We build and run robot cells that weld steel frames and brackets for farm machinery, and we want to make our own robot for them.
Please design a six-axis MIG/MAG welding robot arm that stands on the floor.

1. Volume is 300 a year. We are a machine builder with a foundry and a machine shop. Our largest milling machine travels 640 by 440 mm.
2. Payload is 6 kg at the tool flange, with its centre up to 80 mm to the side of the last axis. Reach is 1.44 m from the robot's turning axis to the wrist centre.
3. It serves stations spread over 300 degrees around it. The three main axes must reach 150 degrees a second, the wrist axes 180.
4. It returns to a taught point within ±0.1 mm at the flange.
5. It carries a wire feeder of up to 15 kg and a wire spool of up to 20 kg. Spools follow ISO 544: 270 mm diameter, 100 mm wide, 52 mm bore.
6. It welds at 350 A, 60 % duty. Our torches have a 30 mm shank and a 32 mm thick cable, which must not bend tighter than 100 mm radius or catch on fixtures when the wrist turns.
7. Welding current must not find a way through the robot's bearings or encoders.
8. Each cell has four M16 floor anchors on a 390 mm square.
9. The robot, its welding kit and anything it stands on together weigh no more than 250 kg, the limit of our hoist.
10. Motors run from our cabinet's six 200 V servo drives. The arm must hold its pose when power is cut, and know its position when power returns.
11. It works in spatter, fume and grinding dust.
12. Supply cables wear out. We must be able to change them with the robot still on its anchors.

# The design

**What full stretch asks of the shoulder**

The static case to size for is full stretch, held level, with the tool and the heaviest feeder. I estimate 24 kg for the lower arm, 22 for the elbow with its drives, 8 for the forearm and 6 for the wrist. With the feeder at the elbow, the shoulder (J2) holds 9.81 × (24 × 0.29 + 22 × 0.70 + 8 × 1.10 + 6 × 1.40 + 15 × 0.55 + 6 × 1.50) = 557 N m.

That decides where the spool goes. Beside the feeder, its 20 kg would add 9.81 × 20 × 0.55 = 108 N m. On a post on the turret it adds nothing to J2. The feeder stays at the elbow, where its outlet lines up with the forearm axis and the torch cable starts straight.

Links of 580 mm and 670 mm, a 210 mm rise at the elbow and a shoulder 160 mm forward give 160 + 580 + √(670² + 210²) = 1,442 mm of reach.

**A torch cable kept clear of fixtures**

A cable slung outside the forearm is simple to change, but it swings wide and wraps round the wrist as the last axis turns. I take it through J4, along the forearm's left side, and through the hollow J6. Its guides have a 35 mm bore, 1.5 mm clear all round.

No motor can then sit on the J4 or J6 axis. J4 gets a large-bore strain wave reducer, driven by a 2 to 1 belt from a motor beside it. For J6, the 84 mm hollow unit that suits J5 has only a 19 mm bore, and one that passes the cable would make a bulky wrist. So a small gearhead stands beside the cable and turns a hollow spindle through 48 and 48 teeth, 72 mm apart.

Play in that last mesh would show at the torch. The pinion is therefore split, and six springs of 40 N at 25.5 mm radius turn its halves against each other with 6 N m.

A fork at J5 would straddle the cable. A one-sided wrist arm leaves its way open. The J5 motor lies in the forearm's root and drives a belt on 357 mm centres, because a 110 mm motor across the tip would spoil access to the seam.

**Six drives against their loads**

- **J1** lifts nothing. Its 1,000 N m peak brings about 80 kg m² at full reach, the motor's own rotor left out, to 150 degrees a second in 0.21 s.
- **J2** has a 2 kW motor: 9.55 N m × 101 × 0.8 = 772 N m rated, for 557 and about 25 for the cables. A 1.5 kW motor would give 575, which is too little. The reducer is rated 784. The motor may be 204 mm long, which leaves 5 mm to the spool's guard.
- **J3** has 205 N m for about 175.
- **J4 and J5** have 40 and 31 N m. Wrist and offset tool ask about 20 at J5 and, with the forearm's own overhang, about 23 at J4.
- **J6** has 5.4 N m for 6 × 9.81 × 0.08 = 4.7, which leaves 0.7 for the drag of the spindle's two seals, the preloaded mesh and the twisting torch cable.

Six M12 screws carry the lower arm on J2. At 40 kN preload, 0.15 friction and a mean radius of 48 mm they hold about 1,700 N m, against a 1,500 N m peak. Friction alone holds this joint, so they are class 12.9, tightened to 55 kN on hardened washers, and hold about 2,400 N m.

All six axis motors are bought servos with a brake and a multi-turn encoder. A lithium cell in the base keeps the turn counts.

**Turning 340 degrees round a bundle of cables**

A motor on the J1 axis would block the cables, so J1 uses a hollow cycloidal reducer with the motor offset on a 24 to 81 tooth gear pair. Eleven lines rise through a standing steel sleeve. They lie loose for at least 0.48 m between two clips, so 170 degrees makes 354 degrees a metre, in cable rated for 360.

The J1 stop is one pin in the base, which a rib on the turret meets at about 171 degrees either way. It is soft S355 with a 22 mm waist. At minimum yield, 345 N/mm² for bar over 16 mm thick, it goes plastic at 22³ / 6 × 345 / 83 = 7.4 kN; real bar gives nearer 9. It bends in a crash and is changed through a hatch. At 150 degrees a second the 80 kg m² carry ½ × 80 × 2.62² = 274 J. The pin takes about 243 J, so its waist must grow, and its seat be checked. J2 and J3 meet polyurethane buffers 3 degrees beyond their working ranges; what these absorb has to be worked out.

**Iron below, aluminium above**

The base is cast iron. Turret and lower arm are ductile iron: the lower arm is only about 73 mm deep, and aluminium in the same section would bend more than twice as far. Elbow, forearm and wrist arm are A356, since their weight acts at the longest levers.

At 300 a year, sand casting suits these hollow shapes. Weldments would need many fitted plates and stress relief, and die-casting tools would serve too few parts. Castings get 1.2 degrees of draft on many walls and 3 mm of stock on most machined faces.

The lower arm is 739 mm long, beyond the mill's travel. A larger portal mill roughs it, and both reducer faces and pilots are then jig-ground in one holding, so the two axes stay parallel.

The forearm is cast open on one side for its belt and motor. Its cover closes the section against twist through six spring dowels.

Brackets and lids are laser-cut sheet. Gears are hobbed and case-hardened 16MnCr5. The cable funnel, divider and pulley guard are sintered PA12, so the funnel's branched passage needs no tool.

**Keeping 350 A out of the bearings**

At 60 % duty, 350 A heats like 350 × √0.6 = 271 A, or 3.9 A/mm² in a 70 mm² lead. Its heating inside the bundle is still to be calculated, and the sockets' rating at 60 % duty confirmed. The lead ends in an insulated socket on the turret. From there a 20 mm package runs outside in clamps to the feeder, where it can be changed quickly. Its slack for J2 stands about 455 mm to the right of the robot's centre plane, and fixtures must leave it room.

A phenolic disc insulates the torch from the flange. An acetal plate and four bushes insulate the feeder, and plastic parts insulate the spool and wire outlet.

Wrist leads pass J4 in a 6 mm ring round the torch cable's divider. Gasketed covers, lip seals and a foam seal at the wrist plugs are meant to keep out dust and spatter.

**Standing on the cell's anchors**

A 20 mm steel plate takes the 390 mm anchor square and has its own threads for the base. The base bolts' centres lie 10 mm or more outside the turret's rim, so a key reaches them from above. With the arm leaned back, three lifting eyes surround the centre of mass.

**Building it and changing cables**

The turret lies upside down while the base, with J1's reducer, is lowered on and screwed to it. The grease pan and cable guide follow, and the unit is turned over and bolted down. J2, lower arm, a pre-built elbow, forearm and wrist follow in that order. The harness is drawn in from the turret, and its lower clip goes in through the connector opening. The same way serves for replacement on the anchors. A new J1 reducer does need the robot off its plate.

**Check against the brief**

- **Mill travel:** the lower arm exceeds it, and goes to the portal mill and the jig grinder. Do you have both for a 739 mm part, or must this work be bought in?
- **Reach:** met, 1,442 mm for the 1,440 asked, with J3 at −73 of its −80 degrees.
- **Payload and feeder:** to be tested. With a 15 kg feeder and the cables J2 has 772 − 557 − 25 = 190 N m in hand at full stretch; a partly bent elbow loads it slightly more. Its drive in the cabinet must be able to feed the 2 kW motor, and is set to keep J2 to the 1,500 N m peak, as this motor could give about 2,300. J6's margin over drag is thin; if more than 0.7 N m is measured, it needs a larger gearhead.
- **Spool:** the hub and post are laid out for 20 kg and the ISO 544 spool; to be load-tested.
- **Stations:** open. J1's 340 degrees cover the 300, but the wire conduit is drawn from the feeder to the floor, and J1 would drag it along. It must run from the spool's outlet instead.
- **Speed:** to be tested. At the required speeds J2's motor turns at 2,525 rpm, against 2,000 rated, and J5's at 4,500 against 3,000. Both run above their rated speed there, which suits short moves at most. Their torque at these speeds must be read from the makers' curves.
- **Repeatability:** to be tested. The J1 gear pair's 0.15 mm of backlash alone allows ±0.065 mm at the flange at full reach.
- **Welding current:** missed as long as the lead can crack in its tight bends in the base, described below. Its insulation is also to be tested, since the lead lies bundled with ten other lines in J1.
- **Torch cable:** to be tested. I estimate 100 mm radius at J5 = −123 degrees, but 95 mm at −130. The controller therefore stops J5 at −120, where the same slope gives 100 + 3 × 5 / 7 = 102 mm. The fitted cable is measured there at start-up, and the limit drawn in further if it bends tighter than 100 mm.
- **Torch shank:** the mount is bored 30 mm for it, but its dowel needs a slot in the torch's collar, and its set screws a flat on the shank. Do your torches have them?
- **Insulation:** provided at torch, feeder, spool and wire outlet; to be tested.
- **Anchors:** met, the plate has four 18 mm holes on the 390 mm square.
- **Mass:** open. I estimate 214 kg with the plate, a light feeder and a part-used spool, and about 234 kg with the heaviest feeder and spool. What the bigger base adds must stay within the 16 kg left.
- **Power:** all motors are for 200 V; whether the cabinet's J2 drive can feed 2 kW is to be checked. Brake holding and the battery-backed turn count are to be tested.
- **Spatter and dust:** to be tested.
- **Cable change:** both clips can be reached on the anchors; drawing the lines through the guide is to be tested.

Other weak spots: J4 and J6 have software limits only, J5 has no buffer, the harness twist is close to its rating, the 16 mm welding lead turns up into the J1 sleeve on a radius of only about 40 mm, and the robot must never run without its forearm cover. J4, J5 and J6 need hard stops or safety-rated limits, the harness more loose length, and the cover a switch that keeps the drives off without it. At 2.5 diameters, half of what moving cable usually needs, the welding lead may crack and short 350 A to the base. Its guide needs 80 mm there and in the half circle under the grease pan, now about 62 mm; how much taller and wider the base becomes has to be worked out.

The model that follows still has the welding lead's tight bends, the weak J1 pin and the wire conduit to the floor. Please hold its release until they are settled.

design.py (build123d, millimetres) builds the pieces and their assembly, and ends with product, the parts list, where each made piece names the folder of its shop programs. Part 1 of 6:

FILE: design.py
"""Six-axis hollow-wrist arc welding robot, 6 kg, 1.44 m. x forward, y left, z up."""

import functools
import math
from typing import NamedTuple

from build123d import *


# ---------------------------------------------------------------- axes and pose
J2_X, J2_Z = 160, 450  # shoulder axis, forward of J1 and above the mounting face
ARM_LENGTH = 580  # J2 to J3
ELBOW_RISE = 210  # J3 to the line of J4
FOREARM_LENGTH = 670  # along J4 to J5
FLANGE_X = 212  # J5 to the tool flange
J2_POSE, J3_POSE, J5_POSE = 30, 9, 53
SOLE_PLATE = 20  # under the mounting face

WORLD = Pos(0, 0, SOLE_PLATE)  # frame of base and turret
ARM = WORLD * Pos(J2_X, 0, J2_Z) * Rot(0, J2_POSE, 0)  # z along the lower arm
FORE = ARM * Pos(0, 0, ARM_LENGTH) * Rot(0, J3_POSE, 0) * Pos(0, 0, ELBOW_RISE)  # elbow and forearm: x is J4
WRIST = FORE * Pos(FOREARM_LENGTH, 0, 0) * Rot(0, J5_POSE, 0)  # x is J6
J2_AT, J3_AT, J5_AT = (J2_X, J2_Z), (0, -ELBOW_RISE), (FOREARM_LENGTH, 0)
ARM_TOP = (0, ARM_LENGTH)

# ---------------------------------------------------------------- shop standards
# Every screw goes in with thread-locker. Milled joint faces and cover rims get liquid gasket
# The J2 output screws are class 12.9, tightened to 55 kN, on hardened washers
STOCK = 3  # machining allowance on castings
DRAFT = 1.2
PITCH = {3: 0.5, 4: 0.7, 5: 0.8, 6: 1, 8: 1.25, 10: 1.5, 12: 1.75, 16: 2, 25: 1.5}
CLEAR = {3: 3.4, 4: 4.5, 5: 5.5, 6: 6.6, 8: 9, 10: 11, 12: 13.5, 16: 18}
HEAD = {3: 5.5, 4: 7, 5: 8.5, 6: 10, 8: 13, 10: 16, 12: 18, 16: 24}  # ISO 4762
KEY = {3: 2.5, 4: 3, 5: 4, 6: 5, 8: 6, 10: 8, 12: 10, 16: 14}
SUNK = 2.24  # ISO 10642 head, in diameters
DRILL_POINT = 140
CORD, SQUEEZED = 2, 1.6  # O-ring cord, free and as fitted
RUN = 0.1  # play on diameter inside bought units
PILOT = 0.03  # a spigot is so much under its bore
SLOT_PLAY = 0.5  # a dowel that only clocks has so much room each way along its slot
ORANGE, BLACK, CREAM, PLUG_GREY = "#fa7223 paint", "#17181a paint", "#e3e0bd paint", "#9aa19d paint"


# ---------------------------------------------------------------- outlines
def polar(r, angle, centre=(0, 0)):
    return centre[0] + r * math.cos(math.radians(angle)), centre[1] + r * math.sin(math.radians(angle))


def ring(pcd, count, centre=(0, 0), start=0):
    return [polar(pcd / 2, start + k * 360 / count, centre) for k in range(count)]


def grid(us, vs):
    return [(u, v) for u in us for v in vs]


def disc(d, centre=(0, 0)):
    return Face(Wire.make_circle(d / 2, Plane((*centre, 0))))


def closed(turns):
    """A face from its corners, each (start, middle of the arc or None, end)."""
    edges = []
    for (a, mid, b), (c, _, _) in zip(turns, turns[1:] + turns[:1]):
        if mid is not None:
            edges.append(Edge.make_three_point_arc(a, mid, b))
        if (c - b).length > 1e-6:
            edges.append(Edge.make_line(b, c))
    return Face(Wire(edges))


def outline(*corners, r=0):
    """A polygon through (u, v) or (u, v, corner radius); r is the radius of the other corners."""
    if sum(a[0] * b[1] - b[0] * a[1] for a, b in zip(corners, corners[1:] + corners[:1])) < 0:
        corners = corners[::-1]
    points, turns = [Vector(c[0], c[1]) for c in corners], []
    for k, p in enumerate(points):
        radius = corners[k][2] if len(corners[k]) > 2 else r
        back, on = (points[k - 1] - p).normalized(), (points[(k + 1) % len(points)] - p).normalized()
        half = math.radians(back.get_angle(on)) / 2
        leg = radius / math.tan(half)
        mid = p + (back + on).normalized() * radius * (1 / math.sin(half) - 1) if radius else None
        turns.append((p + back * leg, mid, p + on * leg))
    return closed(turns)


def rect(u0, u1, v0, v1, r=0):
    return outline((u0, v0), (u1, v0), (u1, v1), (u0, v1), r=r)


def square(size, centre=(0, 0), r=0):
    return rect(centre[0] - size / 2, centre[0] + size / 2, centre[1] - size / 2, centre[1] + size / 2, r)


def wrap(*circles):
    """The line that a band takes anticlockwise round circles (u, v, r); a negative r presses it in."""
    normals = []
    for (u, v, r), (u2, v2, r2) in zip(circles, circles[1:] + circles[:1]):
        normals.append(math.degrees(math.atan2(v2 - v, u2 - u) - math.acos((r - r2) / math.hypot(u2 - u, v2 - v))))
    turns = []
    for (u, v, r), a, b in zip(circles, normals[-1:] + normals, normals):
        sweep = (b - a) % 360 if r > 0 else -((a - b) % 360)
        turns.append(tuple(Vector(*polar(r, a + sweep * k / 2, (u, v))) if r or k != 1 else None for k in range(3)))
    return closed(turns)


def slot(a, b, width):
    return wrap((*a, width / 2), (*b, width / 2))


def hexagon(across):
    return outline(*ring(across / math.cos(math.radians(30)), 6))


def pierced(face, *holes):
    return Face(face.outer_wire(), [hole.outer_wire() for hole in holes])


def discs(d, points):
    return [disc(d, p) for p in points]


def inset(face, by):
    return Face(face.outer_wire().offset_2d(-by))


def gear(module, teeth, backlash):
    """Involute teeth, 20 degrees, with one tooth on +u."""
    pitch, angle = module * teeth / 2, math.radians(20)
    base, root, tip = pitch * math.cos(angle), pitch - 1.25 * module, pitch + module
    foot = root + 0.35 * module

    def half(r):  # half the tooth's thickness, in degrees
        pressure = math.acos(min(base / r, 1))
        return math.degrees((math.pi * module / 2 - backlash) / (2 * pitch) + math.tan(angle) - angle - math.tan(pressure) + pressure)

    turns = []
    for k in range(teeth):
        mid, fillet_angle = k * 360 / teeth, half(foot) + math.degrees(0.25 * module / root)
        turns.append((Vector(*polar(root, mid - fillet_angle)), None, Vector(*polar(root, mid - fillet_angle))))
        turns.append(tuple(Vector(*polar(r, mid - half(r))) for r in (foot, pitch, tip)))
        turns.append(tuple(Vector(*polar(r, mid + half(r))) for r in (tip, pitch, foot)))
        turns.append((Vector(*polar(root, mid + fillet_angle)), None, Vector(*polar(root, mid + fillet_angle))))
    return closed(turns)


# ---------------------------------------------------------------- features
class Side(NamedTuple):
    """A plane square to an axis: the way it looks and where it lies. Points on it are (y, z), (x, z) or (x, y)."""

    way: str
    level: float

    @property
    def normal(self):
        return Vector(*(float(self.way[0] + "1") * (axis == self.way[1]) for axis in "XYZ"))

    def up(self, by):
        return Side(self.way, self.level + by * float(self.way[0] + "1"))

    def flipped(self):
        return Side({"+": "-", "-": "+"}[self.way[0]] + self.way[1], self.level)

    def point(self, u, v):
        return Vector({"X": (self.level, u, v), "Y": (u, self.level, v), "Z": (u, v, self.level)}[self.way[1]])

    def place(self, at=(0, 0), turn=0):
        return Location(Plane(self.point(*at), (0, 1, 0) if self.way[1] == "X" else (1, 0, 0), self.normal)) * Rot(0, 0, turn)

    def places(self, points):
        return [self.place(p) for p in points]

    def lay(self, face):
        plane = {"X": Plane.YZ, "Y": Plane.XZ, "Z": Plane.XY}[self.way[1]]
        laid = face.moved(Location(plane.offset(-self.level if self.way[1] == "Y" else self.level)))
        return laid if laid.normal_at().dot(self.normal) > 0 else -laid


def top(z):
    return Side("+Z", z)


def under(z):
    return Side("-Z", z)


def near(y):
    return Side("-Y", y)


def far(y):
    return Side("+Y", y)


def front(x):
    return Side("+X", x)


def back(x):
    return Side("-X", x)


CUT, KEEP = Mode.SUBTRACT, Mode.INTERSECT
_open = []  # the feature lists of the pieces that are being built


def piece(make):
    """Builds a piece once, and keeps the list of its features with it for the programs."""

    @functools.cache
    @functools.wraps(make)
    def built(*sizes):
        _open.append([])
        part = make(*sizes)
        part.features = _open.pop()
        return part

    return built


def note(kind, **sizes):
    _open[-1].append(dict(kind=kind, **sizes))


def prism(side, face, height, mode=Mode.ADD):
    extrude(side.lay(face), height, side.normal, mode=mode)


def drafted(side, face, height, edge=0, mode=Mode.ADD, draft=DRAFT):
    """A prism that narrows away from the side, with its far edge rounded."""
    solid = Solid.extrude_taper(side.lay(face), side.normal * height, draft)
    if edge:
        solid = solid.fillet(edge, solid.faces().sort_by(Axis((0, 0, 0), side.normal))[-1].edges())
    add(solid, mode=mode)


def lofted(sections, mode=Mode.ADD):
    """Straight facets through (side, outline) sections."""
    add(Solid.make_loft([side.lay(face).outer_wire() for side, face in sections], ruled=True), mode=mode)


def blended(builder, radius, where, crease=20):
    """Rounds the edges where faces meet at more than that angle, and whose middle passes the test."""
    sides = {}
    for face in builder.faces():
        for edge in face.edges():
            sides.setdefault(edge, []).append(face.normal_at(edge @ 0.5))
    fillet([edge for edge, normals in sides.items() if normals[0].get_angle(normals[-1]) > crease and where(edge @ 0.5)], radius)


def spun(*corners):
    """A solid about z from (diameter, z) or (diameter, z, chamfer) corners, and its half section."""
    points = []
    for k, corner in enumerate(corners):
        p = Vector(corner[0] / 2, corner[1])
        others = [Vector(c[0] / 2, c[1]) for c in (corners[k - 1], corners[(k + 1) % len(corners)])]
        points += [p + (q - p).normalized() * corner[2] for q in others] if len(corner) > 2 else [p]
    section = Face(Wire.make_polygon([(p.X, 0, p.Y) for p in points]))
    return Solid.revolve(section, 360, Axis.Z), [(p.X, p.Y) for p in points]


def turned(*corners, mode=Mode.ADD):
    solid, section = spun(*corners)
    add(solid, mode=mode)
    note("turned", section=section)


def sink(places, *corners):
    tool = spun(*corners)[0]
    add([tool.moved(place) for place in places], mode=CUT)


def milled(name, floor, face, height, cutter=20):
    """Clears the outline from the floor upward."""
    prism(floor, face, height, CUT)
    note("milled", name=name, side=floor, face=face, height=height, cutter=cutter)


def pocketed(name, floor, face, height, count, cutter):
    """So many equal pockets, evenly spaced about z."""
    for k in range(count):
        prism(floor, face.rotate(Axis.Z, k * 360 / count), height, CUT)
    note("pockets", name=name, side=floor, face=face, height=height, count=count, cutter=cutter)


def blanked(side, face, height):
    """The outer shape, milled all round out of a block."""
    prism(side.flipped(), face, height)
    note("contour", side=side, face=face, height=height)


def stepped(side, face, height):
    """Mills the outer shape further in, down to a shoulder."""
    prism(side.flipped(), pierced(inset(face, -10), face), height, CUT)
    note("contour", side=side, face=face, height=height, shoulder=True)


def faced(name, floor, face, height=2 * STOCK):
    milled(name, floor, face, height, cutter=50)


def back_faced(name, floor, d, hole, height=STOCK + 1):
    """A round seat on the axis that is cut from behind, through its hole, with a disc cutter."""
    prism(floor, disc(d), height, CUT)
    note("back face", name=name, side=floor.flipped(), d=d, hole=hole, height=height)


def shouldered(name, floor, face, height):
    """An upright face: the wall that a face mill leaves as it steps down along the outline's first side."""
    prism(floor, face, height, CUT)
    note("shoulder", name=name, side=floor, face=face, height=height)


def bored(name, side, at, d, depth, lead=0, above=0, hub=0):
    """A round pocket; one with a lead-in is a fit, H7. hub: the diameter of what stays standing in its middle."""
    mouth = [(d + 2 * lead, 0), (d, -lead)] if lead else [(d, above)]
    sink([side.place(at)], (hub, above), *mouth, (d, -depth), (hub, -depth))
    note("bored", name=name, side=side, at=at, d=d, depth=depth, lead=lead, above=above, hub=hub)


def point_depth(d):
    return d / 2 / math.tan(math.radians(DRILL_POINT / 2))


def drilled(name, places, d, depth, head=None, sunk=0, reamed=False):
    """Holes to their full diameter's depth; head: (diameter, depth) of a counterbore; sunk: a countersink's diameter."""
    mouth = [(head[0], 0), (head[0], -head[1]), (d, -head[1])] if head else [(sunk, 0), (d, (d - sunk) / 2)] if sunk else [(d, 0)]
    end = [(d - 0.2, -depth), (d - 0.2, -depth - 1), (0, -depth - 1 - point_depth(d - 0.2))] if reamed else [(0, -depth - point_depth(d))]
    sink(places, (0, 0), *mouth, (d, -depth), *end)
    note("drilled", name=name, places=places, d=d, depth=depth, head=head, sunk=sunk, reamed=reamed)


def slotted(name, side, at, datum, width, depth):
    """A slot for a dowel, which points at the pin or spigot that locates. Its flanks are a fit, H7."""
    heading = math.degrees(math.atan2(at[1] - datum[1], at[0] - datum[0]))
    face = slot(polar(-SLOT_PLAY, heading, at), polar(SLOT_PLAY, heading, at), width)
    prism(side.flipped(), face, depth, CUT)
    note("slotted", name=name, side=side, face=face, width=width, depth=depth)


def spot_faced(name, places, d, above):
    sink(places, (0, above), (d, above), (d, 0), (0, 0))
    note("spot face", name=name, places=places, d=d, above=above)


def tapped(name, places, m, depth, pitch=None, drill=None):
    """Threads; the tap drill goes two pitches deeper, unless its depth is given."""
    pitch = pitch or PITCH[m]
    core = round(m - pitch + 0.01, 1)
    drill = drill or depth + 2 * pitch
    sink(places, (0, 0), (m, 0), (m, -depth), (core, -depth), (core, -drill), (0, -drill - point_depth(core)))
    note("tapped", name=name, places=places, m=m, pitch=pitch, depth=depth, core=core, drill=drill)


def stud(m, length, pitch=None):
    """A male thread below z = 0."""
    prism(under(0), disc(m), length)
    note("stud", m=m, pitch=pitch or PITCH[m], depth=length)


class Leaf(NamedTuple):
    """A flat of a sheet piece: where its underside lies in the piece, and where in the blank."""

    place: Location
    flat: Location
    thickness: float


def sheet(face, thickness):
    extrude(face, thickness, (0, 0, 1))
    note("leaf", face=face, thickness=thickness)
    return Leaf(Location(), Location(), thickness)


def folded(leaf, a, b, angle, face, radius=None):
    """A flange on the edge a to b, which has the leaf on its right; u runs along the edge, v outward. The inner radius is one thickness, unless given."""
    t, run = leaf.thickness, Vector(*b) - Vector(*a)
    radius, k = (radius, 0.43) if radius else (t, 0.38)
    edge = Pos(*a) * Rot(0, 0, math.degrees(math.atan2(run.Y, run.X)))
    centre = t + radius if angle > 0 else -radius
    allowance = math.radians(abs(angle)) * (radius + k * t)
    bend = Solid.revolve(near(0).lay(rect(0, run.length, 0, t)), abs(angle), Axis((0, 0, centre), (math.copysign(1, angle), 0, 0)))
    new = Leaf(leaf.place * edge * Pos(0, 0, centre) * Rot(angle, 0, 0) * Pos(0, 0, -centre), leaf.flat * edge * Pos(0, allowance), t)
    add([bend.moved(leaf.place * edge), Solid.extrude(face, (0, 0, t)).moved(new.place)])
    note("leaf", face=face.moved(new.flat), thickness=t)
    note("bend", edge=leaf.flat * edge, length=run.length, allowance=allowance, angle=angle, radius=radius, k=k)
    return new


def cap_seat(m):
    """Counterbore for a socket cap screw."""
    return HEAD[m] + 1, m + 0.5


# ---------------------------------------------------------------- bought drives
class Servo(NamedTuple):
    """AC servo with brake and absolute encoder. The flange face is z = 0, the shaft points to +z."""

    watts: int
    torque: float
    grams: int
    size: float
    pcd: float
    screw: int
    flange: float
    pilot: float
    pilot_height: float
    shaft: float
    shaft_length: float
    key: float
    end_screw: int
    length: float

    def holes(self, centre=(0, 0)):
        return ring(self.pcd, 4, centre, 45)[:: 2 if self.size == 40 else 1]

    def sockets(self, hand=-1):
        """Where the power lead and the encoder lead leave, and which way; J1's power plug is turned toward the flange."""
        if self.size == 40:
            return [((x, 22, -9), (0, 1, 0)) for x in (-3, 3)]
        if self.size == 60:
            return [((x, 12, -self.length - 10), (0, 0, -1)) for x in (-11, 11)]
        power, encoder = [((16 * hand, y, z), (hand, 0, 0)) for y, z in ((self.size / 2 + 7, self.power_at), (0.42 * self.size + 7, 14 - self.length))]
        return [((0, self.size / 2 + 7, self.power_at + 11), (0, 0, 1)) if self.size == 100 else power, encoder]

    @property
    def power_at(self):
        return -0.52 * self.length


J1_MOTOR = Servo(1500, 4.77, 5400, 100, 115, 8, 10, 95, 3, 19, 55, 6, 6, 176)
J2_MOTOR = Servo(2000, 9.55, 9000, 130, 145, 8, 12, 110, 6, 22, 55, 8, 6, 204)
J3_MOTOR = Servo(750, 2.39, 3100, 80, 90, 6, 8, 70, 3, 19, 35, 6, 6, 150)
J4_MOTOR = Servo(200, 0.64, 1300, 60, 70, 5, 7, 50, 3, 14, 30, 5, 5, 106)
WRIST_MOTOR = Servo(100, 0.32, 650, 40, 46, 4, 5, 30, 2.5, 8, 25, 3, 3, 110)


class Reducer(NamedTuple):
    """The case flange seats on z = 0, its spigot lies below, and the output face looks up."""

    name: str
    ratio: float
    grams: int
    flange_d: float
    flange: float
    pcd: float
    screws: int
    screw: int
    spigot: float
    depth: float
    nose_d: float
    nose: float
    output_d: float
    output: float
    output_holes: tuple
    output_screw: int
    input_d: float

    def holes(self, centre=(0, 0)):
        return ring(self.pcd, self.screws, centre, 180 / self.screws)

    def outputs(self, centre=(0, 0)):
        return [(centre[0] + u, centre[1] + v) for u, v in self.output_holes]


J1_GEAR = Reducer("cycloidal reducer, hollow, size 50C, 32.5 to 1, 490 N m", 32.5, 14600, 244, 24, 226, 8, 10, 205, 30, 205, 44, 176, 50,
                  tuple(polar(76, a) for a in range(-144, 145, 36)), 10, 80)
# The output threads of J2 and J3 are ordered to the pattern of the lower arm.
J2_GEAR = Reducer("cycloidal reducer, size 80N, 101 to 1, 784 N m", 101, 9300, 189, 24, 175, 16, 8, 160, 20, 160, 42, 140, 46,
                  tuple(grid((-28, 0, 28), (-42, 42))), 12, 26)
J3_GEAR = Reducer("cycloidal reducer, size 25N, 107.7 to 1, 245 N m", 107.7, 3800, 133, 20, 123, 16, 5, 113, 17, 113, 26, 94, 34,
                  (*grid((-23, 23), (-20, 20)), (-27, 0), (27, 0)), 10, 22)
J4_GEAR = Reducer("strain wave reducer, large-bore unit 32, 50 to 1, 43 N m, bore 55, with crossed roller bearing for 400 N m tilting", 50, 5200, 160, 10, 147, 12, 5, 134, 40, 134, 19, 112, 24,
                  tuple(ring(80, 8, start=22.5)), 6, 74)
J5_GEAR = Reducer("strain wave reducer with hollow shaft, high-torque size 17, 100 to 1, 31 N m", 100, 1000, 84, 7, 74, 12, 3, 64, 28.5, 64, 17, 54, 20,
                  tuple(ring(40, 12)), 3, 32)
J6_GEAR = Reducer("strain wave reducer, gearhead 14, 50 to 1, 5.4 N m", 50, 330, 53, 14, 62, 4, 4, 48, 18, 48, 14, 32, 23,
                  tuple(ring(22, 6)), 4, 16)
J1_DOWEL = polar(76, 18)  # clocks the turret on the carrier
J1_GREASE_WAYS = ring(110, 3, start=30)  # through the reducer, from the gear room to the pan
MASTER_PIN, WRIST_MASTER_PIN = 8, 4  # at each axis's zero such a pin enters a reamed hole in both links


class Hollow(NamedTuple):
    """The input shaft of a hollow reducer."""

    bore: float
    shaft: float
    end: float
    pcd: float
    screw: int

    def holes(self, centre=(0, 0)):
        return ring(self.pcd, 6, centre)


class Clip(NamedTuple):
    """A rubber-lined P-clip. It lies on z = 0 with its screw on +x; the cable runs along y."""

    d: int
    width: int
    band: float
    liner: float
    screw: int
    hole: float
    screw_x: float
    end: float
    grams: float

    @property
    def centre(self):
        return self.d / 2 + self.liner + self.band

    def screws(self, places, z=0):
        return [place * Pos(self.screw_x, 0, z) for place in places]


HARNESS_CLIP, LEAD_CLIP = Clip(40, 15, 1, 1.8, 6, 6.4, 29.5, 37, 26), Clip(10, 12, 0.8, 1.5, 5, 5.3, 13, 19, 6.5)
J1_INPUT, J4_INPUT, J5_INPUT = Hollow(50, 56, 70, 68, 5), Hollow(55, 62, -53, 65, 4), Hollow(19, 24, -35.5, 25.5, 3)

# ---------------------------------------------------------------- gears and belts
MODULE, BACKLASH = 1.5, 0.075  # off the teeth of each wheel; it leaves room for what the quench distorts
J1_PINION_TEETH, J1_WHEEL_TEETH, J6_TEETH = 24, 81, 48
J1_MOTOR_AT = (-MODULE * (J1_PINION_TEETH + J1_WHEEL_TEETH) / 2, 0)
J6_MOTOR_AT = (0, -MODULE * J6_TEETH)
BELT_PITCH, BELT_WIDTH, BELT_LINE, GROOVE_D, GROOVE_DEPTH = 5, 9, 0.57, 3.2, 2.2  # HTD 5M
PULLEY_WIDTH, PULLEY_PILOT, PULLEY_WEB = 14, 3, 6
BELT_FLANGE_D, BELT_FLANGE, BELT_FLANGE_Z, BELT_FLANGE_CUP = 52, 1.5, (-0.5, 10.5), 36  # the flanges of the J5 input pulley


class Belt(NamedTuple):
    teeth: int
    small: int
    large: int

    @property
    def radii(self):
        return [n * BELT_PITCH / (2 * math.pi) for n in (self.large, self.small)]

    @property
    def centres(self):
        (big, little), c = self.radii, self.teeth * BELT_PITCH / 2
        for _ in range(40):
            a = math.asin((big - little) / c)
            c = (self.teeth * BELT_PITCH - big * (math.pi + 2 * a) - little * (math.pi - 2 * a)) / (2 * math.cos(a))
        return c

    @property
    def slant(self):
        return math.degrees(math.asin((self.radii[0] - self.radii[1]) / self.centres))

    def phases(self):
        """Where a groove of the large and of the small pulley lies, from the line of centres."""
        run = self.centres * math.cos(math.radians(self.slant))
        return 90 - self.slant, 90 - self.slant + math.degrees(run % BELT_PITCH / self.radii[1])


J4_BELT, J5_BELT = Belt(92, 30, 60), Belt(168, 20, 30)
J4_BELT_ANGLE, J5_BELT_ANGLE = 122.5, 171  # from the reducer to the motor
J4_MOTOR_AT = polar(J4_BELT.centres, J4_BELT_ANGLE)
J5_MOTOR_AT = polar(J5_BELT.centres, J5_BELT_ANGLE, J5_AT)
MOTOR_PLATE, TENSION = 5, 2  # thickness, and slide each way

# ---------------------------------------------------------------- base
BASE_D, BASE_HEIGHT, BASE_WALL, NECK_D, NECK_Z = 344, 150, 8, 316, 157
FOOT_X, FOOT_Y, FOOT_HEIGHT, FOOT_CORNER, BOLT_SEAT = (-167, 156), 190, 30, 14, 27
FOOT_BAY, FOOT_ARCH = (-8, 48), 9  # between the ribs
BASE_BOLTS = grid((-121, 126), (-162, 162))  # a key passes the rim of the deck
BASE_DOWELS = grid((-150, 148), (-150, 150))
SOLE_SIZE, SOLE_HOLE, SOLE_ANCHORS = 460, 310, grid((-195, 195), (-195, 195))
BOX_X, BOX_Y, BOX_PLATE, PLATE = -219, 142, 4, 3
PLATE_SCREWS = grid((-133, 133), (9, 141))
HATCH_X, HATCH_Y, HATCH_Z, LID = (-215, -163), 122, 174, 2
HATCH_SCREWS = grid((-209.5, -168.5), (-113, 113))
BATTERY_WAY, BATTERY_WAY_Z = (-204, -174), 149.5  # lid and board slide out to the left, under the turret
J1_SEAT, SHELF = 82, 18
J1_STOP_R, J1_STOP_LUG = 139, 15  # a sleeved pin in the neck, and a rib under the deck
STOP_PIN_D, STOP_SLEEVE_D, STOP_SLEEVE = 20, 28, 22
STOP_SHANK, STOP_PIN_SEAT, STOP_WAIST, STOP_SWING = 25, 40, 22, 46  # the pin stands in the shelf, and has room to bend either way
STOP_BOSS_X, STOP_BOSS_Y, STOP_WALL, STOP_WALL_Y = (-166, -116), 26, 10, 46  # its seat, and the wall that ties this to the roof
STOP_HATCH_AT, STOP_HATCH_D = polar(J1_STOP_R, 39), 30  # pin and sleeve are changed through it, and it takes the bush of J1's mastering pin
PAN_D, PAN_Z, PAN_FLOOR, PAN_ROOM, PAN_HUB_D, PAN_HUB_Z = 220, (37.5, 61), 41.5, 196, 76, 55  # the floor of J1's grease room
PAN_SCREWS, PAN_EAR, PAN_EAR_Z = ring(238, 3, start=90), 18, 44
J1_DRAIN_X, J1_DRAIN_Z, DRAIN_D, DRAIN_LENGTH = 112, PAN_FLOOR + 2.5, 10, 70
LOOP_X, LOOP_R, LOOP_BEND, LOOP_START = 46, 52, 38, -58  # the harness lies in a hook under the pan, and bends up into the J1 sleeve
GUIDE_WIDTH, GUIDE_Z, GUIDE_WALL, GUIDE_FLARE, GUIDE_STEP = 52, (1, PAN_Z[0]), 2, 16, (68, 2.5)
GUIDE_SCREWS, GUIDE_LUG, GUIDE_DRAFT = [polar(104, angle) for angle in (-10, 140, 235)], 3, 0.6
# The lines through J1: diameter, and place in the bundle. All are torsion cable for 360 degrees a metre either way
BUNDLE = {"welding": (16, -2.5, -10.5), "gas": (6, -13, -7), "control": (8, 9.5, -12.5), "J1 power": (11, 10, -3), "J1 encoder": (6, 11.5, 9), "J2 power": (11, -10.5, 1.5), "J2 encoder": (6, -12, 10),
          "power trunk": (13, 1, 5), "signal trunk": (9, -4, 15), "turret earth": (4, 5, 15), "elbow earth": (4, 7, 11.5)}
BUNDLE_LAY = -110  # the lines are laid round each other by so much on their way up the J1 sleeve
BASE_CLIP_AT, BASE_CLIP_Z, BASE_EARTH_AT = (-100, 2 * LOOP_R), 47, (-38, 112)
CLIP_SEAT_X, CLIP_BRACKET, CLIP_BRACKET_Y, CLIP_BRACKET_SCREWS = -135, 5, (66, 110), grid((74, 100), [74])  # these look at the connector opening
BLOCK_X, BLOCK_Z, BLOCK_THICK = (-23, 62), (22, 46), 5
BLOCK_FACE, BLOCK_PAD = -FOOT_Y - 1, (22, 62)
SOCKETS, SOCKET_SCREWS = [(-97, 76), (-5, 76)], grid((-16, 16), (-51.5, 51.5))  # size 16B
INLET, INLET_SCREWS = (92, 92), grid((-21, 21), (-21, 21))
SUPPLY_CABLES, MARKER_AT = (18, 14), (-368, 64)
BOARD, BOARD_THICK, BOARD_POST = (28, 130), 1.6, 6
BOARD_AT, BOARD_HOLES, HOLDER_PEGS = (sum(HATCH_X) / 2, 0), grid((-9, 9), (-60, 60)), [(-6, -1.25), (6, 45.2)]

# ---------------------------------------------------------------- turret
DECK_D, DECK_Z, DECK, RIM_Z, TURRET_PARTING = 384, 198, 9, 178, 190
J1_FACE = J1_SEAT + J1_GEAR.output
J1_MOTOR_Z, J1_TEETH_Z, J1_TEETH_WIDTH = 206, J1_SEAT + J1_INPUT.end, 16
J1_SLEEVE_D, J1_SLEEVE_FIT, J1_SLEEVE_BORE, J1_SLEEVE_Z = 48, 62, 43, (45, 188)  # it stands in the pan
J1_SLEEVE_MOUTH, J1_SEAL_Z, J1_BUSH_D, J1_BUSH_Z = (50, 8), 178, 52, 196  # a plastic mouth at its foot; seal and bush in the turret at its head
J1_FACE_RING, J2_FACE_RING, J3_FACE_RING = 172, 36, 32  # O-rings on the reducers' outputs
WELL_PAD_Z, WELL_PLUGS, WELL_EARTH_AT, TURRET_CLIP_Z = 201, [(-6, -44), (-15, 44)], (22, -44), 224
HARNESS_BRACKET, HARNESS_SCREWS = 6, grid((4, 22), [44])
J2_VENT = top(J2_Z + J2_MOTOR.size / 2).place((J2_X, -14))
WELL_X, WELL_Y, WELL_Z, WELL_WALL = (-195, 66), 78, 298, 7
JUNCTION_SCREWS = grid((-187, -168), (-69, 69))
COVER_SCREWS = [(-44, -86), (-120, 86), (-14, 86)]
GLAND_AT, GLAND_SCREWS = (-155, 245), grid((-178, -134), (208, 285))
GLAND_FACE = 2 - WELL_Y
EYES = grid([-68], (-92, 92))
FRONT_EYE = top(J2_Z + J2_MOTOR.size / 2 + 1).place((199, -20))  # with it three slings surround the centre of mass
DECK_PLUG_AT = (-122, 128)  # blanks a spare hole
DECK_FIXTURE_HOLES = [(80, -152), (122, 30), (-70, 122)]
HARNESS_HOLE, HARNESS_HOLE_D, LEAD_HOLE, LEAD_HOLE_D = (12, 268), 44, (22, 272), 28
WELL_LEDGES, LEDGE = [(-172, -155), (49, 62)], 8  # under both ends of the motor cover
DRUM_D, J2_SEAT, J2_MOTOR_Y = 194, -77, 0
SIDE_Y, SIDE_OPEN, COVER_WALL = -181, -108, 4
SIDE_SCREWS = {(-51, 288): (-57, 290), (-51, 212): (-56, 207), (84, 214): (86, 207), (136, 246): (142, 242)}  # and where their bosses meet the wall
SIDE_BOSS, SIDE_RIM, SIDE_NOTCH_X = 14, 9, -31
SIDE_FRONT = ((92, 322), (156, 240))
CONDUIT_D, CONDUIT_THREAD = 26, 25
FACET_Y, FACET_TILT, FACET_END = -134, 50, 25  # the conduits leave the side cover's corner outward, past the lower arm
FACET_OUTLETS = grid([8], (-54.5, -21))
POST_AT, POST_SIZE, POST_PAD_Z, POST_PAD_Y = (15, 175), 50, 204, 215
POST_SCREWS = grid((POST_AT[0] - 39, POST_AT[0] + 39), (POST_AT[1] - 8, POST_AT[1] + 26))

# ---------------------------------------------------------------- lower arm
BUFFER = (25, 20)
ARM_BACK, ARM_PARTING, ARM_HUB_FACE, ARM_FACE, ARM_WALL = -112, -140, -152, -185, 6
LOW_HUB_D, TOP_HUB_D, LOW_FLOOR, TOP_FLOOR = 190, 124, -148, -140
J3_SEAT = -88
REAR_BUFFERS = [(-86, ARM_PARTING, 122), (-68, -128, 498)]  # the seats of J2's and of J3's
FRONT_BUFFERS, BUFFER_LUG = [(55, -97, 122), (45, -97, 425)], 30  # on lugs of the inner face
J2_FRONT_STOP, J3_STOP = 158, 83
ARM_PLUGS = [(-54, -7), (0, ARM_LENGTH - 36)]
ARM_BLANKS = [(-22, 164), (30, 166), (-24, 446)]  # screws that blank the fixture threads
J2_MASTER_R, J3_MASTER_R = 100, 76  # over J2, and behind J3
# The stop block rides on the elbow. Its origin is on its seat, under the middle of the face that meets the rear buffer.
STOP_BLOCK = Pos(0, 0, -ELBOW_RISE) * Rot(0, J3_STOP, 0) * Pos(REAR_BUFFERS[1][0] - BUFFER[1], J3_SEAT, REAR_BUFFERS[1][2] - ARM_LENGTH)
STOP_WIDTH, STOP_FOOT, STOP_PLATE, STOP_NOSE, STOP_HEIGHT = 32, 66, 20, 22, 54
STOP_HOLES, STOP_DOWEL = grid((20, 50), [0]), (35, 0)

# ---------------------------------------------------------------- elbow
ELBOW_D, ELBOW_FAR, J3_MOTOR_Y = 164, 5, -35
J3_VENT, ELBOW_EARTH_AT, ELBOW_EARTH_Y = far(J3_MOTOR_Y).place((J3_AT[0], J3_AT[1] + 46)), (208, 92), -104
J4_REAR, J4_SEAT, J4_TUBE_D, J4_SIDE, J4_WALL = 103, 232, 164, -118, 9
J4_MOTOR_X = 152
ELBOW_FIXTURE_HOLES = J4_GEAR.holes()[2:5]  # these go through the ring
J4_PLATE_SCREWS = [(-24, 105), (-98, 58), (-100, 122)]
REAR_PLATE = 4
REAR_SCREWS = [(-113, 34), (-113, 124), (-52, 147), (34, 73.5), *(polar(J4_TUBE_D / 2 - J4_WALL / 2, a) for a in (0, -60, -120, -180))]
POWER_PLUGS_AT, SIGNAL_PLUG_AT = [(-91, 45), (-57, 45)], (-55, 11)  # J3 and J4, J5 and J6
ROUND_FLANGE, ROUND_SCREWS = (32, 2.5), grid((-12.5, 12.5), (-12.5, 12.5))
MOTOR_GAP, COLLAR_LAP, COLLAR = 2.5, 2.5, 3  # the J4 motor slides in the rear plate; a foam collar shuts the gap
J4_SLEEVE_D, J4_SLEEVE_BORE, J4_SLEEVE_END, J4_SLEEVE_SCREWS = 54, 50, 266, ring(65, 3)
DIVIDER_D, DIVIDER_BORE, DIVIDER_X, DIVIDER_ARM = 38, 35, (82, 304), 3  # parts the torch cable from the wrist's leads
J4_LEADS, LEAD_SPACING, LEAD_BOW = 4, 17, 95  # these lie side by side between divider and sleeve, in a bow; in degrees
SIDE_SLANT = ((103, 44), (198, -60))
WEB_BOSS_AT, WEB_BOSS_D, WEB_BOSS_WALL = (186, -88), 38, 7
ELBOW_COVER_SCREWS = [(222, -52), (136, 14), (112, 52), (112, 133), (224, 142), (225, 60)]
ELBOW_COVER_FACE, ELBOW_COVER_RIM = -133, 6
FEEDER_SEAT, BRACKET, BRACKET_SCREWS = -124, 6, grid((-74, -14), (-46, -8))
FEEDER_SCREWS = grid((-130, -30), (-53, 40))
INSULATOR, BUSH_D, BUSH_COLLAR = 3, 7.5, (11, 2)  # the feeder is at welding voltage
FEEDER_FLOOR = FEEDER_SEAT + BRACKET + INSULATOR

# ---------------------------------------------------------------- forearm
J4_FACE = J4_SEAT + J4_GEAR.output
ROOT_X, ROOT_HALF, TIP_D, FORE_WALL = (265, 360), 90, 90, 6
FORE_SEAT, FORE_INNER, J5_SEAT, J5_MOTOR_Y = -98, -66, -50, -72
FORE_COVER_ROOT, FORE_COVER_TIP, FORE_COVER_RIM = -135, -112, 7
FORE_COVER_SCREWS = [(275, -80), (275, 80), (452, 31), (394, -52), (398, 81), (472, 65), (560, 51), (545, -17), (612, -28), (686, -33), (686, 33)]
FORE_DOWELS = [(368, -72), (368, 83), (490, -12), (505, 58), (640, -35), (648, 41)]  # with them the cover closes the beam against twist
J5_PLATE_SCREWS = [(J5_MOTOR_AT[0] + u, J5_MOTOR_AT[1] + v) for u, v in ((-33, 0), (33, 15), (33, -17))]
BOOT_HOLE, BOOT_FLANGE, J4_BUSH, J4_DOWEL, FUNNEL_X = 98, 104, (66, 6), (40, 0), ROOT_X[1] + 1
ROOT_FRONT, FUNNEL_STOCK = 8, 2  # the wall that feeds the funnel's seat in the mould, and the allowance on that seat
J4_SCREW_SEAT, J4_HUB_BORE = ROOT_X[0] + 11, J4_SLEEVE_D + 6
FUNNEL_WALL, FUNNEL_FLANGE, FUNNEL_SCREWS = 2.5, 3, [polar(56, angle) for angle in (0, 105, -105)]
BRANCH, BRANCH_SLOT, BRANCH_LENGTH = Pos(279, -21, 0) * Rot(0, 0, -35) * Rot(0, 90, 0), (20, 9), 32  # takes the wrist's leads out of the funnel
J4_MASTER_AT, J5_MASTER_Y, J6_MASTER_AT = (-86, -42), -57, (0, -48)
ZERO_PLATE_AT, ZERO_PLATE_Z, ZERO_PLATE, ZERO_SCREW_AT = (FOREARM_LENGTH, -72), 2 - TIP_D / 2, (26, 9, 2), (52, 0)
# Seat and heading of the clips for the J6 leads: two, close on both sides of the belt's lower run, take them under it, and a third holds them between the runs
LEAD_CLIPS_AT = [((386, -67, 6), 50), ((418, -67, 42), 22), ((580, -75, 14), -9)]
GUARD_SEAT_Y, GUARD_ROOF_Y, GUARD_SCREWS = -78, (-99, -100.5), [polar(41, J5_BELT_ANGLE + angle, J5_AT) for angle in (-20, 20)]  # takes them over the J5 pulley

# ---------------------------------------------------------------- wrist
WRIST_OUTER, WRIST_INNER, WRIST_BOSS, WRIST_BOSS_D, WRIST_HALF = -64, -33, -23, 98, 37
CAP_SCREWS = [(0, 41), (0, -41), (-41, 0), (143, 31), (143, -31)]
WRIST_POCKET, WRIST_PLUGS_AT = -58, [(103, 7), (96, -3)]  # the J6 drive unplugs under the cap
CASE_TOP, CASE_BOTTOM, CASE_FLOOR, CASE_SIDE = 152, 197, 10, -52
CASE_LIP, LIP_CORNER, CASE_CORNER = 18, 22, 28
CASE_SCREWS, CASE_DOWELS = grid((160, 175, 190), (-29, 29)), grid([167], (-14, 14))
FLOOR_SCREWS = [(-39, 39), (39, 39), (-37, -43), (37, -43), (-32, -104), (32, -104)]
FLOOR_DOWELS = [(-40, -52), (40, -52)]
J6_BEARING, J6_BEARING_X, J6_TEETH_X = (50, 80, 13), 166, (184, 195)
J6_TOP_SEAL, J6_LOW_SEAL, J1_SEAL, SEAL_SHOULDER = (45, 62, 7), (60, 80, 8), (48, 62, 7), 1.5
RETAINER, RETAINER_SCREWS = (72, 95, 3), ring(87, 6)
ADAPTER, NIP, J5_COLLAR, SPINDLE_COLLAR = 10, 0.1, (28, 1.5), (42, 2)
J6_FILL = far(45).place((188, -89))
J6_MOTOR_X = CASE_TOP - J6_GEAR.flange - ADAPTER
HOOD_TOP, HOOD_SIZE, HOOD_FLANGE = 12, 68, 5
HOOD_SCREWS = [(39, -56), (39, -86), (-14, -111), (14, -111)]
HOOD_BLANKS, DUCT_SCREWS = [(16, 7), (26, 7)], [(-46, -90.5), (-38, -94)]  # blanked threads on its back: from the rim, and y
WRIST_LEAD_X = J6_MOTOR_X + WRIST_MOTOR.sockets()[0][0][2]
LEAD_NOTCH_X, LEAD_NOTCH, WRIST_LEAD_AT = (WRIST_LEAD_X - 11, WRIST_LEAD_X + 9), 17, (WRIST_LEAD_X + 2.5, -44)  # the J6 leads leave the wrist arm here
LEAD_SEAL, LEAD_SEAL_OVER, LEAD_SLOT, LEAD_SLIT = (19.5, 21.5, 8), (0.8, 1.5), (5, 4), 0.3  # a foam wedge: foot, head, thickness; its oversize at floor and cap
FLANGE_D, FLANGE_BORE, FLANGE_HOLES, FLANGE_DOWEL = 60, 40, ring(50, 6), polar(25, 30)  # tool flange

# ---------------------------------------------------------------- welding kit
DISC_D, DISC_THICK, MOUNT_HOLES, MOUNT_LENGTH, TORCH_SHANK = 116, 11, ring(61, 3, start=90), 82, 30
NECK_ANGLE, NECK_START, NECK_RADIUS, NECK_RUN = 20, 140, 100, 20
MOUNT_DOWEL, TORCH_DOWEL, SHANK_FLAT = polar(30.5, 150), (0, 19), 14  # flange, disc, mount and torch go together one way only
SPOOL_AT, SPOOL_D, SPOOL_WIDTH, SPOOL_BORE = (-10, 555), 270, 100, 52  # D270
HUB_D, DRIVE_PIN_AT = 50, (44.5, 0)  # ISO 544: bores from 50.5, a drive hole of 10 or more
HEAD_Y, HEAD_Z, HEAD_SHEET, OUTLET_SHEET = 204, 512, 4, 5
AXLE_SCREWS = [polar(37, 103), polar(37, -15)]

GUARD_D, GUARD_DEPTH, GUARD_WALL = 326, 63.2, 2.2  # drawn from 3 mm sheet
OUTLET_EDGE, OUTLET_AT, OUTLET_SCREWS = ((-276, 20), (-233, 88)), (40, 76), grid((-24, 24), (-22, 22))
CLAMP_SHEET, CLAMP_RISE, CLAMP_HOLES, CLAMP_FOOT, SADDLE_HOLES = 3, 30, ((-24, 0), (24, 0)), 24, 29
WELD_CABLE, SADDLE_SCREWS = 20, grid((-SADDLE_HOLES, SADDLE_HOLES), [0])
ARM_CLAMPS = [((-4, 206), 180), ((-2, 394), 0)]  # the foot's middle, and the way the saddle lies from it
ELBOW_CLAMPS = [((180, 10), 132), ((186, 74), 45)]
TURRET_CLAMP = ((102, 252), -56)


FEEDER_X, FEEDER_Y, FEEDER_Z, FEEDER_FOOT, FEEDER_NOSE = (-170, -12), (-42, 25), (-100, 45), 8, 40
FEED_ROLLS, FEED_ROLL_D, FEEDER_MOTOR_AT, VALVE_AT = grid((-117, -47), (-15.5, 15.5)), 30, (-80, -52), (-158, -86)
AXLE_D, AXLE_FLANGE, SPOOL_Y = 30, 7, 222
OUTLET_PLATE = 8
HOOD_END, PLUG_END = 82, 104  # of a size 16B plug, from its panel
FITTING, FITTING_THREAD, ROUND_PLUG, WRIST_PLUG = 26, 9, 38, 22


# ================================================================ base
@piece
def make_sole_plate():
    with BuildPart() as plate:
        sheet(pierced(square(SOLE_SIZE, r=15), disc(SOLE_HOLE), *discs(CLEAR[16], SOLE_ANCHORS)), SOLE_PLATE)
        tapped("base bolts", top(SOLE_PLATE).places(BASE_BOLTS), 16, SOLE_PLATE + 4.5)
        drilled("dowel holes", top(SOLE_PLATE).places(BASE_DOWELS[::3]), 8, SOLE_PLATE + 1, reamed=True)
    return plate.part


@functools.cache
def base_foot():
    """One foot with its two ribs, on the -y side."""
    floor, (x0, x1) = top(-STOCK), FOOT_X
    with BuildPart() as foot:
        drafted(floor, outline((x0, -110), (x0, FOOT_CORNER - FOOT_Y), (x0 + FOOT_CORNER, -FOOT_Y), (x1, -FOOT_Y), (x1, -110), r=6), BASE_HEIGHT + STOCK - 2)
        prism(near(-100), outline((-180, FOOT_HEIGHT), (-104, FOOT_HEIGHT, 40), (-58, 66, 70), (-48, 160), (-180, 160)), 100, CUT)
        prism(near(-100), outline((170, FOOT_HEIGHT), (144, FOOT_HEIGHT, 20), (92, 70, 70), (70, 160), (170, 160)), 100, CUT)
        for bay in (rect(-180, -60, -177, -100, 8), rect(92, 180, -177, -100, 8)):  # room for the bolts
            drafted(top(FOOT_HEIGHT - 1), bay, 130, mode=CUT, draft=-DRAFT)
        drafted(floor, rect(*FOOT_BAY, -210, -179, 4), 160, mode=CUT, draft=-DRAFT)
    return foot.part


@functools.cache
def base_skin():
    floor = top(-STOCK)
    with BuildPart() as skin:
        drafted(floor, disc(BASE_D + 4), BASE_HEIGHT + STOCK, edge=6)
        drafted(top(BASE_HEIGHT - 5), disc(NECK_D), NECK_Z + STOCK - BASE_HEIGHT + 5)
        drafted(floor, rect(BOX_X - 2 * STOCK, -60, -BOX_Y - 2, BOX_Y + 2, 7), BASE_HEIGHT + STOCK + 1, edge=2)
        drafted(top(BASE_HEIGHT - 5), rect(*HATCH_X, -HATCH_Y, HATCH_Y, 4), HATCH_Z + STOCK - BASE_HEIGHT + 5)
        drafted(top(BASE_HEIGHT - 5), rect(HATCH_X[1] - 4, -J1_STOP_R, -STOP_SWING - 8, STOP_SWING + 8, 4), NECK_Z - BASE_HEIGHT + 4)  # round the J1 stop
        add([base_foot(), base_foot().mirror(Plane.XZ)])
        for x in BLOCK_X:
            drafted(floor, rect(x - BLOCK_PAD[0] / 2, x + BLOCK_PAD[0] / 2, BLOCK_FACE - STOCK, 8 - FOOT_Y, 2), BLOCK_PAD[1] + STOCK)
    return skin.part


BASE_CLIP, BASE_EARTH = under(BASE_CLIP_Z).place(BASE_CLIP_AT, 90), back(STOP_BOSS_X[0] + 1.5).place(BASE_EARTH_AT, 180)
STOP_PIN, STOP_SET_SCREW = top(J1_SEAT).place((-J1_STOP_R, 0)), back(STOP_BOSS_X[0]).place((0, J1_SEAT - STOP_PIN_SEAT / 2))


@functools.cache
def base_room():
    inside, shelf = BASE_D - 2 * BASE_WALL, J1_SEAT - SHELF
    opening = J1_GEAR.flange_d + 8
    with BuildPart() as room:
        add(spun((0, -12), (inside, -12), (inside, shelf + 6, 4), (opening, shelf + 6), (opening - 10, shelf), (J1_GEAR.spigot - 2 * STOCK, shelf),
                 (J1_GEAR.spigot - 2 * STOCK, J1_SEAT + STOCK), (opening - 2, J1_SEAT + STOCK), (opening + 8, J1_SEAT - 2), (inside - 2, J1_SEAT - 2, 4),
                 (inside - 4, BASE_HEIGHT - BASE_WALL, 8), (opening + 14, BASE_HEIGHT - BASE_WALL), (opening, BASE_HEIGHT), (opening, NECK_Z + 12), (0, NECK_Z + 12))[0])
        prism(front(BOX_X + 12), rect(-BOX_Y + BASE_WALL, BOX_Y - BASE_WALL, 7, BASE_HEIGHT - BASE_WALL + 1, 8), 72)
        prism(front(-140), rect(-BOX_Y + BASE_WALL + 4, BOX_Y - BASE_WALL - 4, 8, shelf - 2, 8), 60)
        prism(front(BOX_X - 15), rect(-BOX_Y + 17, BOX_Y - 17, 17, BASE_HEIGHT - 17, 8), 30)
        prism(top(BASE_HEIGHT - 20), rect(HATCH_X[0] + 9, HATCH_X[1] - 9, -HATCH_Y + 17, HATCH_Y - 17, 6), 55)
        prism(top(J1_SEAT - STOP_PIN_SEAT - 8), rect(*STOP_BOSS_X, -STOP_BOSS_Y, STOP_BOSS_Y, 8), STOP_PIN_SEAT + 8 + STOCK, CUT)  # seat of the J1 stop
        prism(front(STOP_BOSS_X[0]), outline((-STOP_BOSS_Y + 8, 48), (STOP_BOSS_Y - 8, 48), (STOP_WALL_Y, 76), (STOP_WALL_Y, BASE_HEIGHT - 2), (-STOP_WALL_Y, BASE_HEIGHT - 2), (-STOP_WALL_Y, 76)), STOP_WALL, CUT)
        prism(front(CLIP_SEAT_X - STOCK), rect(CLIP_BRACKET_Y[0] - 1, CLIP_BRACKET_Y[1] + 1, shelf, J1_SEAT + 2, 4), 22, CUT)  # for the harness clip's bracket
        for at in PAN_SCREWS:
            prism(top(PAN_Z[1] - STOCK), disc(PAN_EAR - 2, at), 14, CUT)
    return room.part


@piece
def make_base():
    with BuildPart() as base:
        add(base_skin())
        add(base_room(), mode=CUT)
        faced("mounting face", under(0), rect(-300, 250, -260, 260))
        drilled("anchor holes", under(0).places(BASE_BOLTS), CLEAR[16], FOOT_HEIGHT + 1)
        drilled("dowel holes", under(0).places(BASE_DOWELS), 8, FOOT_HEIGHT + 1, reamed=True)
        slotted("dowel slot", under(0), BASE_DOWELS[3], BASE_DOWELS[0], 8, 15)
        for side in (-1, 1):
            milled("arch", under(FOOT_ARCH), rect(FOOT_BAY[0] - 1, FOOT_BAY[1] + 1, *sorted((side * (FOOT_Y - 20), side * (FOOT_Y + 20))), 10.5), FOOT_ARCH + 1)
        spot_faced("pan seats", under(PAN_Z[1]).places(PAN_SCREWS), PAN_EAR + 4, STOCK + 1)
        tapped("pan screws", under(PAN_Z[1]).places(PAN_SCREWS), 6, 15)
        faced("hatch rim", top(HATCH_Z), rect(-280, -100, -190, 190))
        milled("battery way", top(BATTERY_WAY_Z), rect(*BATTERY_WAY, HATCH_Y - 30, BOX_Y + 28, 10.5), HATCH_Z + STOCK + 1 - BATTERY_WAY_Z)
        milled("neck", top(NECK_Z), disc(NECK_D + 4), 2 * STOCK)
        milled("swing of the J1 stop", top(BASE_HEIGHT - 18), rect(-J1_STOP_R - 16, -J1_STOP_R + 26, -STOP_SWING, STOP_SWING, 10.5), NECK_Z - BASE_HEIGHT + 19)
        spot_faced("J1 stop seat", [STOP_PIN], STOP_SHANK + 7, STOCK + 1)
        drilled("J1 stop", [STOP_PIN], STOP_SHANK, STOP_PIN_SEAT, reamed=True)
        drilled("J1 mastering hole", top(NECK_Z).places([STOP_HATCH_AT]), MASTER_PIN, 10, reamed=True)
        bored("reducer seat", top(J1_SEAT + STOCK), (0, 0), J1_GEAR.flange_d + 4, STOCK, above=1)
        bored("reducer bore", top(J1_SEAT), (0, 0), J1_GEAR.spigot, SHELF + 1, lead=1)
        spot_faced("anchor seats", top(BOLT_SEAT).places(BASE_BOLTS), 30, 4)
        tapped("reducer screws", top(J1_SEAT).places(J1_GEAR.holes()), J1_GEAR.screw, SHELF + 3)
        tapped("lid screws", top(HATCH_Z).places(HATCH_SCREWS), 4, 10)
        faced("connector face", back(BOX_X), rect(-210, 210, -70, 240), 3 * STOCK)
        tapped("plate screws", back(BOX_X).places(PLATE_SCREWS), 5, 9)
        milled("bracket seat", back(CLIP_SEAT_X), rect(CLIP_BRACKET_Y[0] - 6, CLIP_BRACKET_Y[1] + 6, J1_SEAT - SHELF - 6, J1_SEAT + 8, 10.5), STOCK + 1)
        tapped("bracket screws", back(CLIP_SEAT_X).places(CLIP_BRACKET_SCREWS), 5, 12)
        spot_faced("earth seat", [BASE_EARTH], 20, 2)
        tapped("earth screw", [BASE_EARTH], 5, STOP_WALL + 1)
        tapped("stop pin's set screw", [STOP_SET_SCREW], 6, 17)
        milled("block seat", under(BLOCK_PAD[1] + 1), rect(BLOCK_X[0] - 24, BLOCK_X[1] + 24, BLOCK_FACE - 24, BLOCK_FACE, 10.5), BLOCK_PAD[1] + 2)
        tapped("block screws", near(BLOCK_FACE).places(grid(BLOCK_X, BLOCK_Z)), 5, 9)
        drilled("drain hole", front(BASE_D / 2 + 1).places([(0, J1_DRAIN_Z)]), DRAIN_D + 1, BASE_WALL + 4)
    return base.part


@piece
def make_stop_pin():
    """J1's end stop is made to give: from 9 kN it bends at the foot of its waist, and takes 243 J in 18 degrees. Its seat is z = 0."""
    shank, neck = STOP_SHANK - 0.02, NECK_Z - J1_SEAT
    with BuildPart() as pin:
        turned((0, -STOP_PIN_SEAT), (shank, -STOP_PIN_SEAT, 1), (shank, 0), (STOP_WAIST, 4), (STOP_WAIST, neck), (STOP_PIN_D, neck), (STOP_PIN_D, neck + STOP_SLEEVE, 1), (0, neck + STOP_SLEEVE))
        tapped("puller thread", [Pos(0, 0, neck + STOP_SLEEVE)], 8, 12)
    return pin.part


@functools.cache
def pan_casting():
    low, rim, floor = PAN_Z[0] - STOCK, PAN_Z[1] + STOCK, PAN_FLOOR + STOCK
    halves = (top(PAN_EAR_Z), rim - PAN_EAR_Z), (under(PAN_EAR_Z), PAN_EAR_Z - low)
    with BuildPart() as casting:
        for side, height in halves:
            drafted(side, disc(PAN_D + 1), height)
            drafted(side, rect(0, J1_DRAIN_X + STOCK, -8, 8, 3), PAN_EAR_Z - low)  # boss of the drain
        for at in PAN_SCREWS:
            drafted(top(PAN_EAR_Z), slot((0, 0), at, PAN_EAR), rim - PAN_EAR_Z)
        drafted(top(floor), disc(PAN_ROOM - 2 * STOCK), rim - floor + 1, mode=CUT, draft=-2)
        drafted(top(floor), disc(PAN_HUB_D + 2 * STOCK), PAN_HUB_Z + STOCK - floor)
        for side, height in halves:
            drafted(side, disc(J1_SLEEVE_FIT - 2 * STOCK - 2), height, mode=CUT, draft=-DRAFT)
    return casting.part


@piece
def make_grease_pan():
    """Closes J1's grease room under the reducer, on whose spigot it is centred and sealed, and carries the J1 sleeve."""
    floor, rim = under(PAN_Z[0]), top(PAN_Z[1])
    with BuildPart() as pan:
        add(pan_casting())
        faced("underside", floor, square(360))
        bored("room for the guide", floor, (0, 0), *GUIDE_STEP)
        drilled("screw holes", under(PAN_EAR_Z).places(PAN_SCREWS), CLEAR[6], PAN_Z[1] - PAN_EAR_Z + STOCK)
        tapped("guide screws", floor.places(GUIDE_SCREWS), 4, 8)
        milled("hub", top(PAN_HUB_Z), disc(PAN_HUB_D + 12), STOCK + 1)
        faced("rim", rim, square(360))
        bored("reducer pilot", rim, (0, 0), J1_GEAR.spigot, PAN_Z[1] - J1_SEAT + J1_GEAR.depth + SQUEEZED, lead=1, hub=PAN_HUB_D)
        milled("floor", top(PAN_FLOOR), pierced(disc(PAN_ROOM), disc(PAN_HUB_D)), PAN_HUB_Z - PAN_FLOOR + 1)
        bored("sleeve seat", top(PAN_HUB_Z), (0, 0), J1_SLEEVE_FIT, PAN_HUB_Z - PAN_Z[0] - 1, lead=0.5)
        milled("drain face", top(PAN_Z[0] - 0.5), rect(J1_DRAIN_X, J1_DRAIN_X + 26, -22, 22, 10.5), 20)
        tapped("drain", front(J1_DRAIN_X).places([(0, J1_DRAIN_Z)]), 6, 10, drill=J1_DRAIN_X - PAN_ROOM / 2 + 1)
    return pan.part


def hook(by):
    """The harness's way under the pan, from above: in along the left, round a half circle, and to a chamber on the J1 axis."""
    half, centre = GUIDE_WIDTH / 2 + by, (LOOP_X, LOOP_R)
    bow = pierced(disc(2 * (LOOP_R + half), centre), disc(2 * (LOOP_R - half), centre)) & rect(LOOP_X, 200, -100, 200)
    return (bow + rect(LOOP_START - 2, LOOP_X, 2 * LOOP_R - half, 2 * LOOP_R + half) + rect(0, LOOP_X, -half, half) + disc(J1_SLEEVE_BORE + 2 * (GUIDE_FLARE + by))).face()


@piece
def make_harness_guide():
    """Roof and walls of a smooth tunnel in which the harness lies loose and twists; its flared mouth reaches up into the J1 sleeve."""
    (low, high), throat, (mouth, reach) = GUIDE_Z, J1_SLEEVE_BORE / 2 - 0.2, J1_SLEEVE_MOUTH
    roof, floor, foot = high - GUIDE_WALL, low + GUIDE_WALL, J1_SLEEVE_Z[0]
    flare = outline((0, roof - 1), (throat + GUIDE_FLARE - 0.5, roof - 1), (throat + GUIDE_FLARE - 0.5, roof), (throat + 0.3, roof, GUIDE_FLARE - 1.5), (throat, foot + reach), (0, foot + reach))
    with BuildPart() as guide:
        drafted(under(high), hook(GUIDE_WALL + 0.4), high - floor, draft=GUIDE_DRAFT)
        prism(back(LOOP_START), rect(0, 3 * LOOP_R, 0, high + 1), 5, CUT)
        for at in GUIDE_SCREWS:
            prism(under(high), slot((0, 0), at, 12), GUIDE_LUG)
        add(spun((0, high), (GUIDE_STEP[0] - 1, high), (mouth + 5, high + 4), (mouth - 0.3, foot), (mouth - 0.5, foot + reach - 0.3), (0, foot + reach - 0.3))[0])
        drafted(top(floor), hook(0), roof - floor, mode=CUT, draft=GUIDE_DRAFT)
        add(Solid.revolve(near(0).lay(flare), 360, Axis.Z), mode=CUT)
        drilled("screw holes", top(high).places(GUIDE_SCREWS), CLEAR[4], GUIDE_LUG)
    return guide.part


@piece
def make_guide_floor():
    with BuildPart() as floor:
        sheet((hook(GUIDE_WALL + 1) - rect(LOOP_START - 20, LOOP_START, LOOP_R, 3 * LOOP_R)).face(), GUIDE_WALL)
    return floor.part


@piece
def make_clip_bracket():
    """The lower harness clip hangs from it; the two go in together through the connector opening."""
    t, (y0, y1), tip = CLIP_BRACKET, CLIP_BRACKET_Y, BASE_CLIP_AT[0] + 8
    edge, rise = CLIP_SEAT_X + t, CLIP_BRACKET_SCREWS[0][1] + 8 - BASE_CLIP_Z - 2 * t
    with BuildPart() as bracket:
        foot = sheet(outline((edge, y0), (tip, y0, 6), (tip, y1, 3), (edge, y1)), t)
        folded(foot, (edge, y0), (edge, y1), 90, outline((0, 0), (y1 - y0, 0), (y1 - y0, rise, 3), (0, rise, 3)))
        drilled("screw holes", back(CLIP_SEAT_X - t).places((y, z - BASE_CLIP_Z) for y, z in CLIP_BRACKET_SCREWS), CLEAR[5], t + 1)
        tapped("clip screw", HARNESS_CLIP.screws([Pos(0, 0, -BASE_CLIP_Z) * BASE_CLIP]), HARNESS_CLIP.screw, t + 2)
    return bracket.part


def around(centres, points):
    return [(u + du, v + dv) for u, v in centres for du, dv in points]


@piece
def make_connector_plate():
    with BuildPart() as plate:
        sheet(pierced(rect(-BOX_Y, BOX_Y, 1, BASE_HEIGHT, 6), *discs(CLEAR[5], PLATE_SCREWS), disc(36, INLET),
                      *(rect(y - 17.5, y + 17.5, z - 41, z + 41, 2) for y, z in SOCKETS)), BOX_PLATE)  # cut-outs for size 16B
        tapped("socket screws", top(BOX_PLATE).places(around(SOCKETS, SOCKET_SCREWS) + around([INLET], INLET_SCREWS)), 4, BOX_PLATE + 2)
    return plate.part
